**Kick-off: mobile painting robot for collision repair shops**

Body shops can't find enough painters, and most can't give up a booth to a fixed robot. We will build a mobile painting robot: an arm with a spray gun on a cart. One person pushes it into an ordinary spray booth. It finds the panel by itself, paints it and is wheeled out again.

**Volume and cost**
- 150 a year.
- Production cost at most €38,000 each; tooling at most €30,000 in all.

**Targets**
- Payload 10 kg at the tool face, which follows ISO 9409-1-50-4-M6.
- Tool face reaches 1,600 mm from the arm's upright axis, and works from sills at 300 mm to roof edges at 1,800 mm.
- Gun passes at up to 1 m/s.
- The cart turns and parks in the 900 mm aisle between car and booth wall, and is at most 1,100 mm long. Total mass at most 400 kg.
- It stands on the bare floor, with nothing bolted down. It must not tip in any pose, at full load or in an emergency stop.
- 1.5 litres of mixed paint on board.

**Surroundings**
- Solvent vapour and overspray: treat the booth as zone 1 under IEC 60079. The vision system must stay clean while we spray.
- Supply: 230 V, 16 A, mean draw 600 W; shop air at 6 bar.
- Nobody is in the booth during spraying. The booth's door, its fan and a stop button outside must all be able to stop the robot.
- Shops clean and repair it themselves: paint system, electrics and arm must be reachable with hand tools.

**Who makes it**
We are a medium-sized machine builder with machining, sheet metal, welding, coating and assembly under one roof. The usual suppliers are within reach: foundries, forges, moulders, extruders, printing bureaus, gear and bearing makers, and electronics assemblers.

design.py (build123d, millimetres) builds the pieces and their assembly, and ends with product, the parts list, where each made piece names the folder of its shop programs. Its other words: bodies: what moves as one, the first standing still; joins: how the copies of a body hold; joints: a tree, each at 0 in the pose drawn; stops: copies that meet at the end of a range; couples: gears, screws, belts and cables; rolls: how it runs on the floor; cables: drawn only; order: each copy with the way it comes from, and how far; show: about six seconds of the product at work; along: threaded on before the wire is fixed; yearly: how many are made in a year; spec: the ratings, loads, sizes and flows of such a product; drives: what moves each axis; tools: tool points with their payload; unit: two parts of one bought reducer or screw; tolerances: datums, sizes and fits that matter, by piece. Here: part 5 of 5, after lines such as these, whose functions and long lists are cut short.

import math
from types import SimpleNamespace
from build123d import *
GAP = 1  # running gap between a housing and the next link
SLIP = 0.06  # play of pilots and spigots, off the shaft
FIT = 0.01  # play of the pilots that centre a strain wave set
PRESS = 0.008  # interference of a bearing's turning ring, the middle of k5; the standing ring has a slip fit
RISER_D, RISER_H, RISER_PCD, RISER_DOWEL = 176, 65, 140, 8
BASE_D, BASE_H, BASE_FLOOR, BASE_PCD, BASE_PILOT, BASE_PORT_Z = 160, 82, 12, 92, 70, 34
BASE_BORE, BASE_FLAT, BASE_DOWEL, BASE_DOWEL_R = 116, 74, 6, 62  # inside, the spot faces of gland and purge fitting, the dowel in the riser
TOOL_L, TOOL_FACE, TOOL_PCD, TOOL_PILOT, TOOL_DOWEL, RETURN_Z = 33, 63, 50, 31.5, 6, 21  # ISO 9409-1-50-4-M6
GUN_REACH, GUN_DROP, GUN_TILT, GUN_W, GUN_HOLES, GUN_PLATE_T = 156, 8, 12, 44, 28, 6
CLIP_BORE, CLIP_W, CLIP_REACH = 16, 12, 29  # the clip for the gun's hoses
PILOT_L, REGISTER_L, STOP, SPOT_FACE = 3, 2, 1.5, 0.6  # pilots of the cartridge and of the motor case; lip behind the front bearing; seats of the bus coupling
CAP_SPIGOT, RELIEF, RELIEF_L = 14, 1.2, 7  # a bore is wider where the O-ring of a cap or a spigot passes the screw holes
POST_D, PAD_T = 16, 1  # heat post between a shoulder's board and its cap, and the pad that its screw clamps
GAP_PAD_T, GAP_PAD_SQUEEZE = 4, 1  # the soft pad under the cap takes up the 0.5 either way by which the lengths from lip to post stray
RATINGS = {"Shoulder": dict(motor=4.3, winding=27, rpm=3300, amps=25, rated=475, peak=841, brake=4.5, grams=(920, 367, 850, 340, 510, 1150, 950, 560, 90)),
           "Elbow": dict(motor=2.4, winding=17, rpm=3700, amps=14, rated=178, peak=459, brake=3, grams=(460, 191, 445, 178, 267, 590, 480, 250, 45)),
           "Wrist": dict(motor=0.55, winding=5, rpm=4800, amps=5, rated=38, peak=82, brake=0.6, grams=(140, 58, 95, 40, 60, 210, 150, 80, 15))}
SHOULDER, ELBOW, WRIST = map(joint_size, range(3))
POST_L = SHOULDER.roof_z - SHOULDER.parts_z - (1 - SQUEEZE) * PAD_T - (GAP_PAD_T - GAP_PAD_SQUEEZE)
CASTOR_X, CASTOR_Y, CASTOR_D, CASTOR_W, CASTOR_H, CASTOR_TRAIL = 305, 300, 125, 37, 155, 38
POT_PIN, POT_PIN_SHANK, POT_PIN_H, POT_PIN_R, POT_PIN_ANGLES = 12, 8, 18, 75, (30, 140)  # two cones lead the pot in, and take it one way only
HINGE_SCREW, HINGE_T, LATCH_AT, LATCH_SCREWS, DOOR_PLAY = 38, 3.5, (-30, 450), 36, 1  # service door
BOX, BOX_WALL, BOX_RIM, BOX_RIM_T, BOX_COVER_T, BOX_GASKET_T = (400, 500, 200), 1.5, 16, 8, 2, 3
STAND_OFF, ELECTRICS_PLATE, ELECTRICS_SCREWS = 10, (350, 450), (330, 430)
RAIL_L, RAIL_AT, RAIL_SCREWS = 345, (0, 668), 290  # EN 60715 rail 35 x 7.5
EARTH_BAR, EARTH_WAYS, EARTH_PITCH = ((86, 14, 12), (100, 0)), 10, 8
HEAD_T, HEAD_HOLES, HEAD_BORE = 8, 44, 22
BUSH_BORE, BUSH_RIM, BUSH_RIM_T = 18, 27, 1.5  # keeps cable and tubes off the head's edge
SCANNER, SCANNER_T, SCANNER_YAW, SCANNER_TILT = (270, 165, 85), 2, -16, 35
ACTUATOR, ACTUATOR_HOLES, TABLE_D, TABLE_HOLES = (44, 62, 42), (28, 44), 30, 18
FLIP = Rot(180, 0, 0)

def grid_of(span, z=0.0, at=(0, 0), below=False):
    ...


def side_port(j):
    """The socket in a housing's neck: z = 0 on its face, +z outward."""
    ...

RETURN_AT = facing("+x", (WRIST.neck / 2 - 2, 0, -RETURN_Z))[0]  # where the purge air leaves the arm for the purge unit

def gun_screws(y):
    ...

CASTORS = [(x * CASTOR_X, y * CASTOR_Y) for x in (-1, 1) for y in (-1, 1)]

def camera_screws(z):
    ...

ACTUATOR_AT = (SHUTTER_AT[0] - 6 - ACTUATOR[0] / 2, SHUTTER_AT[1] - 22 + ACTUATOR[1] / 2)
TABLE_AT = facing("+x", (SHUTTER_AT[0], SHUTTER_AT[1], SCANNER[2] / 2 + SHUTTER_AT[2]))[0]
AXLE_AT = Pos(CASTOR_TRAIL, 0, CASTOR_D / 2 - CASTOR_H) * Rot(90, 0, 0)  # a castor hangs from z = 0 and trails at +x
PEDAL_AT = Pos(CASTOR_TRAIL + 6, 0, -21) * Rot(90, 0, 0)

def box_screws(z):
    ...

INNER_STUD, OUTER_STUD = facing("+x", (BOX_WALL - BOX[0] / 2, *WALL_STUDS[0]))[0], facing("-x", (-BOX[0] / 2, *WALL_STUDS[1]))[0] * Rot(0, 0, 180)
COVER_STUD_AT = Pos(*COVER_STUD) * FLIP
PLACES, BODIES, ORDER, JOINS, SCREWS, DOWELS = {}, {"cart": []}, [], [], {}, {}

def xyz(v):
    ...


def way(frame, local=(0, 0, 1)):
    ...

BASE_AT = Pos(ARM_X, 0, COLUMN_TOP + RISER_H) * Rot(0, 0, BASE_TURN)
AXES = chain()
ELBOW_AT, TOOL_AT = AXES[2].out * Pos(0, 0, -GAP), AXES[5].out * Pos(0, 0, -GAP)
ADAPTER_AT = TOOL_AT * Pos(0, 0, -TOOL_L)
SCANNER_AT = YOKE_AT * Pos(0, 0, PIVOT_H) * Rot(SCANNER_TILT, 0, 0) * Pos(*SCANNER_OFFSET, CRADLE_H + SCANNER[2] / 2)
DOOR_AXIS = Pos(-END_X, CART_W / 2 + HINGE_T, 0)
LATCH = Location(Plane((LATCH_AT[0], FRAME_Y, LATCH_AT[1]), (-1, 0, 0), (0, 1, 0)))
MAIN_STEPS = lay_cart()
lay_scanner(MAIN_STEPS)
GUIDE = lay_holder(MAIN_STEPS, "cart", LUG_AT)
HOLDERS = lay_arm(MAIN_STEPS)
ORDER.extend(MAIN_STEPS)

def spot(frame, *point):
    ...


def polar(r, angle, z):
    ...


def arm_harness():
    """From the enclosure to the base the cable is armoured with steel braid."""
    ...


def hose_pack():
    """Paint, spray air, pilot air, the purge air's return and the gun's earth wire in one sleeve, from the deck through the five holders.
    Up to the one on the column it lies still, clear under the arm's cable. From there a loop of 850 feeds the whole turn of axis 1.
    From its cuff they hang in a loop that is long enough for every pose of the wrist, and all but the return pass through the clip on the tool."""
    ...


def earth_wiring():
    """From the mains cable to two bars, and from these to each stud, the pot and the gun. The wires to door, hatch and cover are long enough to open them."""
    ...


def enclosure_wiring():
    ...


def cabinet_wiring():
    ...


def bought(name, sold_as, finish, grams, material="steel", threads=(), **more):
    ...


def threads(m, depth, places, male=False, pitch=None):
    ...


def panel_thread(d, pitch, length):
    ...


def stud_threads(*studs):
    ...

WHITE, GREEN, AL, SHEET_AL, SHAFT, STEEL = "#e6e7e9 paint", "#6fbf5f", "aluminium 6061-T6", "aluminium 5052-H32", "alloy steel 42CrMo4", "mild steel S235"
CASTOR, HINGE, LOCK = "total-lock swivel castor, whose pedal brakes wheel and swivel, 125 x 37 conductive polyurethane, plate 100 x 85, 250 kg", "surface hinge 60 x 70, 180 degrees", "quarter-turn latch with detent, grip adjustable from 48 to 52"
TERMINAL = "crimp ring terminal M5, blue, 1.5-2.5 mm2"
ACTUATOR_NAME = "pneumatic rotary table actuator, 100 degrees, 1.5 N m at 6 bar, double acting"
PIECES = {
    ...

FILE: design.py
    **bought("Gap pad", f"soft thermal gap pad {POST_D} x {GAP_PAD_T}, 8 W/mK, for 10 to 40 % of squeeze, tacky on one side", "grey rubber", 2.5, "silicone"),
    **bought("Spray gun", "automatic spray gun, 1.3 mm nozzle, opened by pilot air and shut by its spring", "aluminium", 650, "aluminium", threads(6, 12, gun_screws(GUN_W / 2))),
    **bought("Hose clip", f"right-angle hose clip {CLIP_BORE} x {CLIP_W}, M6, stainless", "stainless steel", 7, "stainless steel"),
    **bought("Purge return fitting", "push-in fitting M8 x 1, 6 mm tube", "nickel", 8, "brass", panel_thread(8, 1, 8)),
    **bought("Purge fitting", "push-in fitting M10 x 1, 6 mm tube", "nickel", 14, "brass", panel_thread(10, 1, 8)),
    **bought("Castor plate", CASTOR, "zinc steel", 304), **bought("Castor fork", CASTOR, "zinc steel", 513), **bought("Castor wheel", CASTOR, "#a9a9ab plastic", 160, "PA6"),
    **bought("Castor tyre", CASTOR, "#2c2c30 plastic", 200, "polyurethane"), **bought("Castor pedal", CASTOR, "#d8505a plastic", 40, "PA6"),
    **bought("Hinge fixed leaf", HINGE, "stainless steel", 40, "stainless steel"), **bought("Hinge moving leaf", HINGE, "stainless steel", 80, "stainless steel"),
    **bought("Latch body", LOCK, "chrome", 110, "zinc", threads(4, 6, grid_of((LATCH_SCREWS, 0)))), **bought("Latch tongue", LOCK, "zinc steel", 70),
    **bought("Emergency stop button", "emergency stop button 22 mm, Ex de, 40 mm head, twist release, 2 NC, 24 V", "#d02820 plastic", 60, "PA6", panel_thread(22, 1, 16)),
    **bought("Stop button collar", "guard collar 62 mm for a 22 mm stop button", "#f0a018 plastic", 18, "PA6"),
    **bought("Fault lamp", "signal lamp 22 mm, Ex de, LED, 24 V 0.5 W, red", "#c03048 plastic", 25, "PC", panel_thread(22, 1, 16)),
    **bought("Beacon", "dome beacon lamp 50 mm, Ex de, LED, 24 V 1.5 W, green", "#20f0b0 plastic", 70, "PC", panel_thread(22, 1, 16)),
    **bought("Reset button", "push button 22 mm, Ex de, 1 NO, 24 V", "black plastic", 35, "PA6", panel_thread(22, 1, 16)),
    **bought("Brake release button", "hold-to-run push button 22 mm, Ex de, 2 NO, 24 V", "black plastic", 35, "PA6", panel_thread(22, 1, 16)),
    **bought("Station socket", "panel socket M20 x 1.5, Ex de, 12 pins and Ethernet, 24 V", "nickel", 60, "brass", panel_thread(20, 1.5, 12)),
    **bought("Isolator knob", "isolator switch handle, 22 mm central mounting", "light grey plastic", 40, "PA6", panel_thread(22, 1, 12)),
    **bought("Isolator block", "flameproof isolator switch block, Ex de, 2-pole, 230 V 16 A", "black plastic", 400, "PA6", threads(22, 13, [FLIP], pitch=1)),
    **bought("Air inlet", "bulkhead hose fitting M16 x 1.5, 3/8 inch", "blackened steel", 60, "brass", panel_thread(16, 1.5, 12)),
    **{k: v for d, name in ((16, "Cable gland M16"), (20, "Cable gland M20"), (40, "Sleeve gland M40"))
       for k, v in bought(name, f"brass cable gland M{d} x 1.5", "nickel", round(d * d / 9), "brass", panel_thread(d, 1.5, 10)).items()},
    **{k: v for d, pitch in ((16, 1.5), (20, 1.5), (22, 1), (40, 1.5))
       for k, v in bought(f"Lock nut M{d}", f"lock nut M{d} x {pitch}", "nickel", round(d / 3), "brass", threads(d, 4, [FLIP], pitch=pitch)).items()},
    **bought("Enclosure", "stainless enclosure 400 x 500 x 200, IP66, for pressurising (Ex p), with its glands and an inner and an outer earth stud", "stainless steel", 8200, "stainless steel",
             threads(5, BOX_RIM_T - 1, box_screws(BOX[2])) + threads(5, STAND_OFF - BOX_WALL, grid_of(ELECTRICS_SCREWS, STAND_OFF)) + stud_threads(INNER_STUD, OUTER_STUD)),
    **bought("Enclosure cover", "stainless cover for the 400 x 500 enclosure, with its earth stud", "stainless steel", 3150, "stainless steel", stud_threads(COVER_STUD_AT)),
    **bought("Enclosure gasket", "cover gasket for the 400 x 500 enclosure, 3 mm FKM", "black rubber", 150, "rubber FKM"),
    **bought("Vortex cooler", "vortex enclosure cooler for Ex p, 440 W at 7 bar and 700 l/min, with check valve and mechanical thermostat at 35 C", "stainless steel", 900, "stainless steel", panel_thread(20, 1.5, 12)),
    **bought("Relief vent", "spark-arresting relief vent for Ex p, M40 x 1.5, 700 l/min", "stainless steel", 350, "stainless steel", panel_thread(40, 1.5, 10)),
    **bought("Pot pin", f"cone-headed locating pin {POT_PIN}, shank {POT_PIN_SHANK}", "stainless steel", 14, "stainless steel"),
    **bought("Mounting rail", f"top hat rail EN 60715 35 x 7.5, {RAIL_L} long", "zinc steel", 115),
    **bought("Drive supply", "enclosed power supply 230 V to 48 V, 3000 W, current limited", "aluminium", 3000, "aluminium"),
    **bought("Motion controller", "fanless motion controller 24 V 30 W, CAN, two Ethernet ports, 8 outputs, one of 4 to 20 mA", "dark grey paint", 1500, "aluminium"),
    **bought("Mains filter", "mains filter 230 V 16 A", "zinc steel", 400), **bought("Braking resistor", "braking resistor 1.1 ohm, 300 W lasting, with its 50 A chopper, which switches it in at 52 V", "aluminium", 560, "aluminium"),
    **bought("Circuit breaker", "circuit breaker 2-pole 230 V 16 A, with 30 mA residual current trip", "light grey plastic", 230, "PA6"), **bought("Control supply", "rail power supply 230 V to 24 V, 120 W", "aluminium", 600, "PA6"),
    **bought("Contactor", "DC contactor 60 V 80 A, coil 24 V", "grey plastic", 380, "PA6"), **bought("Safety relay", "programmable two-channel safety relay 24 V, with monitored reset, timed stop, and safe watch of speed and torque over CAN", "yellow plastic", 300, "PA6"),
    **bought("Safety barrier", "intrinsic safety barrier, four solenoid drivers on a 24 V supply of their own", "light blue plastic", 150, "PA6"), **bought("Terminal block", "terminal block row, 76 A, with a 3 A fuse and an electronic breaker for the arm: 30 A lasting, 60 A for 3 s", "grey plastic", 260, "PA6"),
    **bought("Earth bar", f"earth terminal bar, {EARTH_WAYS} ways", "brass", 115, "brass"),
    **bought("Ring terminal", TERMINAL, "tin", 0.76, "copper, tinned"), **bought("Ring terminal sleeve", TERMINAL, "blue plastic", 0.09, "pvc"),
    **bought("Earth stud", "earthing weld stud M5 x 12 with a large flange, steel 4.8, copper plated", "copper", 2.2, STEEL, stud_threads(Pos())),
    **bought("Filter regulator", "air filter regulator 3/8 inch, 10 bar, with gauge", "grey paint", 560, "aluminium"),
    **bought("Valve island", "valve island, four intrinsically safe solenoid valves 24 V, 10 bar", "aluminium", 700, "aluminium"),
    **bought("Dump valve", "monitored two-channel shut-off and exhaust valve 3/8 inch, vents without power, with silencer, Ex m coils 24 V 2 x 4 W", "aluminium", 950, "aluminium"),
    **bought("Spray air regulator", "proportional pressure regulator, Ex d, 0 to 4 bar, 600 l/min, with gauge, 24 V, 4 to 20 mA", "grey paint", 900, "aluminium"),
    **bought("Purge unit", "Ex px purge controller for three rooms, with a pressure and flow switch on each return, and a flameproof contactor 230 V 16 A", "stainless steel", 4200, "stainless steel"),
    **bought("Pressure pot", "paint pressure pot 2 litres, 4 bar, with back-flow regulator, safety valve and ball valve", "stainless steel", 2600, "stainless steel"),
    **bought("3D camera", "structured light 3D camera in a case for pressurising (Ex p), with two 4 mm fittings, 24 V 25 W, Ethernet", "black paint", 1600, "aluminium", threads(5, 9, camera_screws(0))),
    **bought("Cable bush", f"rubber cable bush for a {HEAD_BORE} mm hole, bore {BUSH_BORE}", "black rubber", 3, "rubber NBR"),
    **bought("Scanner window", "glass pane 244 x 60 x 3", "clear", 110, "glass"),
    **bought("Shutter actuator body", ACTUATOR_NAME, "#9a9ca0 paint", 290, "aluminium", threads(4, 8, grid_of(ACTUATOR_HOLES, SCANNER[2] / 2, ACTUATOR_AT, below=True))),
    **bought("Shutter actuator table", ACTUATOR_NAME, "bright steel", 50, threads=threads(4, 5.8, grid_of((0, TABLE_HOLES)))),
    **{name: {"bought": f"{kind} M{m}x{length}{grade}", **({} if kind == "ISO4762" else {"finish": "zinc steel"})} for name, (kind, m, length, grade) in SCREWS.items()},
    "Locking nut M5": {"bought": "ISO7040 M5"}, "Locking nut M8": {"bought": "ISO7040 M8"}, "Washer M5": {"bought": "ISO7089 M5"}, "Clinch nut M4": {"bought": "CLINCH M4"},
    **{name: {"bought": f"ISO2338 {d}x{length}"} for name, (d, length) in DOWELS.items()}, "Set screw M2.5x4, thread lock": {"bought": "ISO4026 M2.5x4"},
}


def hinge(name, on_body, moves, frame, **more):
    return {"name": name, "type": "hinge", "on": on_body, "moves": moves, "at": xyz(frame.position), "axis": way(frame), **more}


def arm_hinge(axis):
    carried = axis.size is SHOULDER  # axes 1 and 2 turn their own housing
    links = (axis.out_body, axis.case_body) if carried else (axis.case_body, axis.out_body)
    return hinge(axis.name, *links, axis.case, range=[-axis.span / 2 - axis.bent, axis.span / 2 - axis.bent])


def castor_hinges(k, x, y):
    top = Pos(x, y, CASTOR_H)
    return [hinge(f"swivel {k}", "cart", f"fork {k}", top), hinge(f"wheel {k}", f"fork {k}", f"wheel {k}", top * AXLE_AT),
            hinge(f"pedal {k}", f"fork {k}", f"pedal {k}", top * PEDAL_AT, range=[-12, 0], holds_by=[f"Castor pedal-{k}", f"Castor fork-{k}"])]


def stroke(base, shoulder, elbow, lean, roll, seconds):
    """One pass of the gun, which keeps its heading, and leans and rolls to stay square to a crowned panel."""
    return {"move": {"base": base, "shoulder": shoulder, "elbow": elbow, "wrist pitch": shoulder + elbow + lean, "wrist yaw": -base, "tool roll": roll}, "seconds": seconds}


def seat(d, z, size, **more):
    """A round face about a piece's z axis, named where no hole crosses it."""
    return {"at": xyz(polar(d / 2, 7, z)), "size": size, **more}


def fitted(*features, general="ISO 2768-mK"):
    return {"general": general, "features": list(features)}


def face(d, z, place):
    """A flat face square to a piece's z axis."""
    return {"at": xyz(polar(d / 2, 7, z)), "place": place}


def spigot_seats(j, z=0):
    return seat(j.socket - SLIP, z - j.socket_z, "h7"), seat(j.nose - SLIP, z - j.guide - 0.5, "h8")


def socket_seats(j, socket=Pos()):
    return [{"at": xyz(spot(socket, -d / 2, 0, -z)), "size": size} for d, z, size in ((j.socket, 2, "H7"), (j.nose, j.depth - 2, "H8"))]


def fit_sizes(j):
    """The seats that centre a joint's gear, bearings, seal and cap, and the next link. A chain of four pilots leads from circular spline to flexspline."""
    n, fine, true, heated = j.name, "ISO 2768-fH", {"position": 0.025}, j is SHOULDER
    rear, roof = [face(j.od - 3, j.body, 0.1)] * heated, [face(j.hatch + 20, j.roof_z - j.body, 0.1)] * heated  # they set the squeeze of the gap pad
    return {f"{n} housing": fitted({"at": [-j.bore / 2, 0, j.port], "size": "H7"}, *socket_seats(j, side_port(j)), seat(j.seal_od, j.lip / 2, "H8"),
                                   seat(j.bore + RELIEF, j.body - 2, "H8"), *rear),
            f"{n} gear case": fitted(seat(j.ring_step + FIT, -1, "H6"), seat(j.spline_od + FIT, j.cup + 1, "H6", **true), general=fine),
            f"{n} bearing plate": fitted(seat(j.spline_od + FIT, -1, "H6"), seat(j.front[1] + FIT, j.web + j.front[2] / 2, "JS6", **true), seat(j.retainer, j.web / 2, "H8"),
                                         seat(j.register - FIT, j.motor_z - j.case_z + 1, "h6", **true), general=fine),
            f"{n} motor case": fitted(seat(j.register, 1, "H6"), seat(j.stator + 0.05, j.plate_z - j.motor_z + 1, "H7", **true), general=fine),
            f"{n} bearing retainer": fitted(seat(j.retainer - SLIP, j.web / 2, "h8"), general=fine),
            f"{n} end plate": fitted(seat(j.stator + 0.05 - FIT, PILOT_L / 2, "h6"), seat(j.rear[1] + 0.02, j.rear[2] / 2, "H6", **true), general=fine),
            f"{n} rotor shaft": fitted(seat(j.front[0] + PRESS, j.web + 4, "js5"), seat(j.rear[0] + PRESS, j.rear_z - j.case_z + j.wave_recess + 2, "js5", **true), general=fine),
            f"{n} hollow shaft": fitted(seat(j.ring_bore - FIT, -j.boss_t, "h5"), seat(j.pilot[0] - 0.01, j.cup, "h5", **true), general=fine),
            f"{n} output flange": fitted(*spigot_seats(j, -GAP), seat(j.ring_bore - SLIP, j.lip + 1, "h7"), seat(j.seal_d, j.lip / 2, "h9", ra=0.8), general=fine),
            f"{n} cap": fitted(seat(j.bore - SLIP, -RELIEF_L - 1.5, "h8"), seat(j.bore - SLIP + RELIEF, -2, "h8"), *roof)}


def link_sizes():
    """The other halves of the spigot joints, and the heat post."""
    return {"Base": fitted(*socket_seats(SHOULDER, Pos(0, 0, BASE_H)), seat(BASE_PILOT - SLIP, -1, "h8")), "Riser": fitted(seat(BASE_PILOT, RISER_H - 3, "H8")),
            "Upper arm root": fitted(*spigot_seats(SHOULDER)), "Upper arm end": fitted(*spigot_seats(ELBOW)), "Forearm end": fitted(*spigot_seats(WRIST)),
            "Forearm elbow": fitted(*socket_seats(ELBOW)), "Tool flange": fitted(*socket_seats(WRIST), seat(TOOL_PILOT, 2 - TOOL_L, "H7")),
            "Gun adapter": fitted(seat(TOOL_PILOT - SLIP, 2, "h8")), "Heat post": fitted(face(POST_D / 2, POST_L, 0.05), general="ISO 2768-fH")}


product = {
    "name": "Mobile painting robot",
    "yearly": 150,
    "pieces": PIECES,
    "bodies": BODIES,
    "joins": JOINS,
    "joints": [*map(arm_hinge, AXES), *[hinge(f"{a.name} rotor", a.case_body, f"{a.name} rotor", a.case) for a in AXES],
               hinge("shutter", "cart", "shutter", SCANNER_AT * TABLE_AT * FLIP, range=[0, 100]),
               hinge("latch", "door", "latch", LATCH * FLIP, range=[0, 90], holds_by=["Latch tongue-1", "Latch body-1"]),
               hinge("door", "cart", "door", DOOR_AXIS * Pos(0, 0, LATCH_AT[1]), range=[0, 180], after={"latch": 90}, holds_by="hand"),
               *[h for k, (x, y) in enumerate(CASTORS, 1) for h in castor_hinges(k, x, y)]],
    "stops": [{"joint": "door", "at": 0, "between": ["Door-1", "Tall post-2"]}, {"joint": "door", "at": 180, "between": ["Hinge moving leaf-1", "Hinge fixed leaf-1"]}],
    "couples": [{"follows": f"{a.name} rotor", "drive": a.name, "ratio": a.size.ratio * (1 if a.size is SHOULDER else -1), "between": [a.cam, a.flexspline], "unit": True} for a in AXES],
    "drives": [*[{"joint": a.name, "by": [a.stator, a.rotor], "rated": RATINGS[a.size.name]["rated"], "peak": RATINGS[a.size.name]["peak"], "speed": a.speed, "brake": True} for a in AXES],
               {"joint": "shutter", "by": ["Shutter actuator body-1", "Shutter actuator table-1"], "rated": 1.5, "peak": 1.5, "speed": 180}],
    # Within the axes' ranges the arm can meet cart, scanner and itself. The controller must keep it clear of them.
    # The cart doesn't stand against the shoulder's peak: 1251 over the floor, the push at axis 2 makes a torque that speeds the raised arm count 1.9 times.
    #   So the drives of axes 1 and 2 give at most 250 N m beyond what the arm's weight asks, and the tool 1.5 m/s and 150 N; past these the safety relay stops the arm.
    #   Against 900 N m that is 475 with the arm upright, 680 with 10 kg at full reach, 450 for a push at the greatest height, and 670 when the brakes fall in.
    #   Over the front, full reach makes 711, and an arm that is stopped while it leans about 60 degrees from upright makes about 780.
    "tools": [{"on": "Tool flange-1", "at": xyz(ADAPTER_AT.position), "payload_kg": 10}],
    "rolls": {"along": [1, 0, 0], "wheels": [[f"wheel {k}", f"Castor tyre-{k}"] for k in range(1, 5)]},

    # Mains 230 V 16 A: gland, flameproof isolator, the purge unit's contactor, then in the enclosure breaker, filter and both supplies. Its earth goes to the two outer
    #   earth bars, and from them to the enclosure's stud, the frame, each panel, deck, lid, hatch, door, pot and gun. The bar on the electrics plate has the earth core
    #   and the wall's inner stud, and earths filter, supplies, controller, barrier and cover. The arm, on 48 V, is bonded to the frame by its foot.
    # Purge: enclosure, arm and camera each have a feed and a return from their far end. Only when all returns have shown flow for the purge time, and while they hold
    #   their pressure, does the purge unit pass mains on. All that is live outside these rooms is an Ex unit or lies behind the barrier; the gun has no wire but its earth.
    # Heat in the enclosure: 110 W at the mean draw, 200 W at 30 A, and 100 W more under steady braking. The vortex cooler takes 370 W at 6 bar, and holds it at 35 C.
    # 48 V bus, 62 A supply: two contactors in series, breaker of 30 A (60 A for 3 s), arm cable and cores of 4 mm2 to the elbow; from its 15 A fuse on, 1.5 mm2.
    #   It feeds nothing but the bridges: 25, 14 or 5 A lasting, 44, 36 or 11 A for a second, on terminals of 50 and 17.5 A. The chopper behind the contactors takes 2460 W.
    # 48 V safe, 3 A: from the supply through two contacts of the safety relay, in the signal core with CAN. It alone feeds each board's logic, its gate drivers and
    #   its 24 V brake coil (drawn in at half duty, held at a quarter). Without it no switch conducts and every brake closes, whatever the motors return to the bus.
    #   Each board reads both encoders by the flat cable; the reader counts turns without power.
    # 24 V 5 A: control supply to safety relay and motion controller, which feeds lamps, camera and spray air regulator, and gives the barrier the valves' signals.
    #   The barrier's own supply, and so the gun's valves, and the two coils of the dump valve hang on contacts of the safety relay.
    # Stop: the button on the lid, and by the station socket a second one outside the booth, the booth's door and its fan. At once the relay drops the gun's valves and
    #   the dump valve, which shuts the air off and vents gun and pot. It gives the drives 0.5 s to ramp down, then drops the contactors and the safe rail.
    #   Only a reset, on the lid or at the station, restarts it. The station's cable also brings the network.
    #   With the contactors open, the release button holds the safe rail up, so that a chosen axis can be moved by hand.
    # Air 6 bar: inlet, filter regulator, then purge unit, cooler and dump valve. Behind that lie the pot's regulator (2 to 3 bar) and the valve island: pilot air,
    #   both sides of the shutter, and spray air, which its own regulator brings to what the controller sets for the coat (2 to 2.5 bar at the gun).
    "cables": arm_harness() + hose_pack() + enclosure_wiring() + cabinet_wiring() + earth_wiring(),
    "order": ORDER,
    "tolerances": {**fit_sizes(SHOULDER), **fit_sizes(ELBOW), **fit_sizes(WRIST), **link_sizes()},
    "show": [{"move": {"roll": -200}, "seconds": 1}, {"move": {"shutter": 100}, "seconds": 0.6}, {"move": {"shutter": 0}, "seconds": 0.6},
             stroke(30, 42, -30, 0, 25, 1.3), stroke(-25, 42, -30, 0, -25, 1.2), stroke(-25, 62, -58, 25, -25, 0.6), stroke(25, 62, -58, 25, 25, 1.2), stroke(0, 0, 0, 0, 0, 1.3)],
    "spec": {"grams": 375000, "volts": 230, "watts": 600,
             "flows": [{"of": "air", "bar": 0.05, "in": xyz(spot(BASE_AT, 0, BASE_BORE / 2 - 5, BASE_PORT_Z)), "out": xyz(spot(TOOL_AT * RETURN_AT, 0, 0, -12)), "bore": 3}]},
}
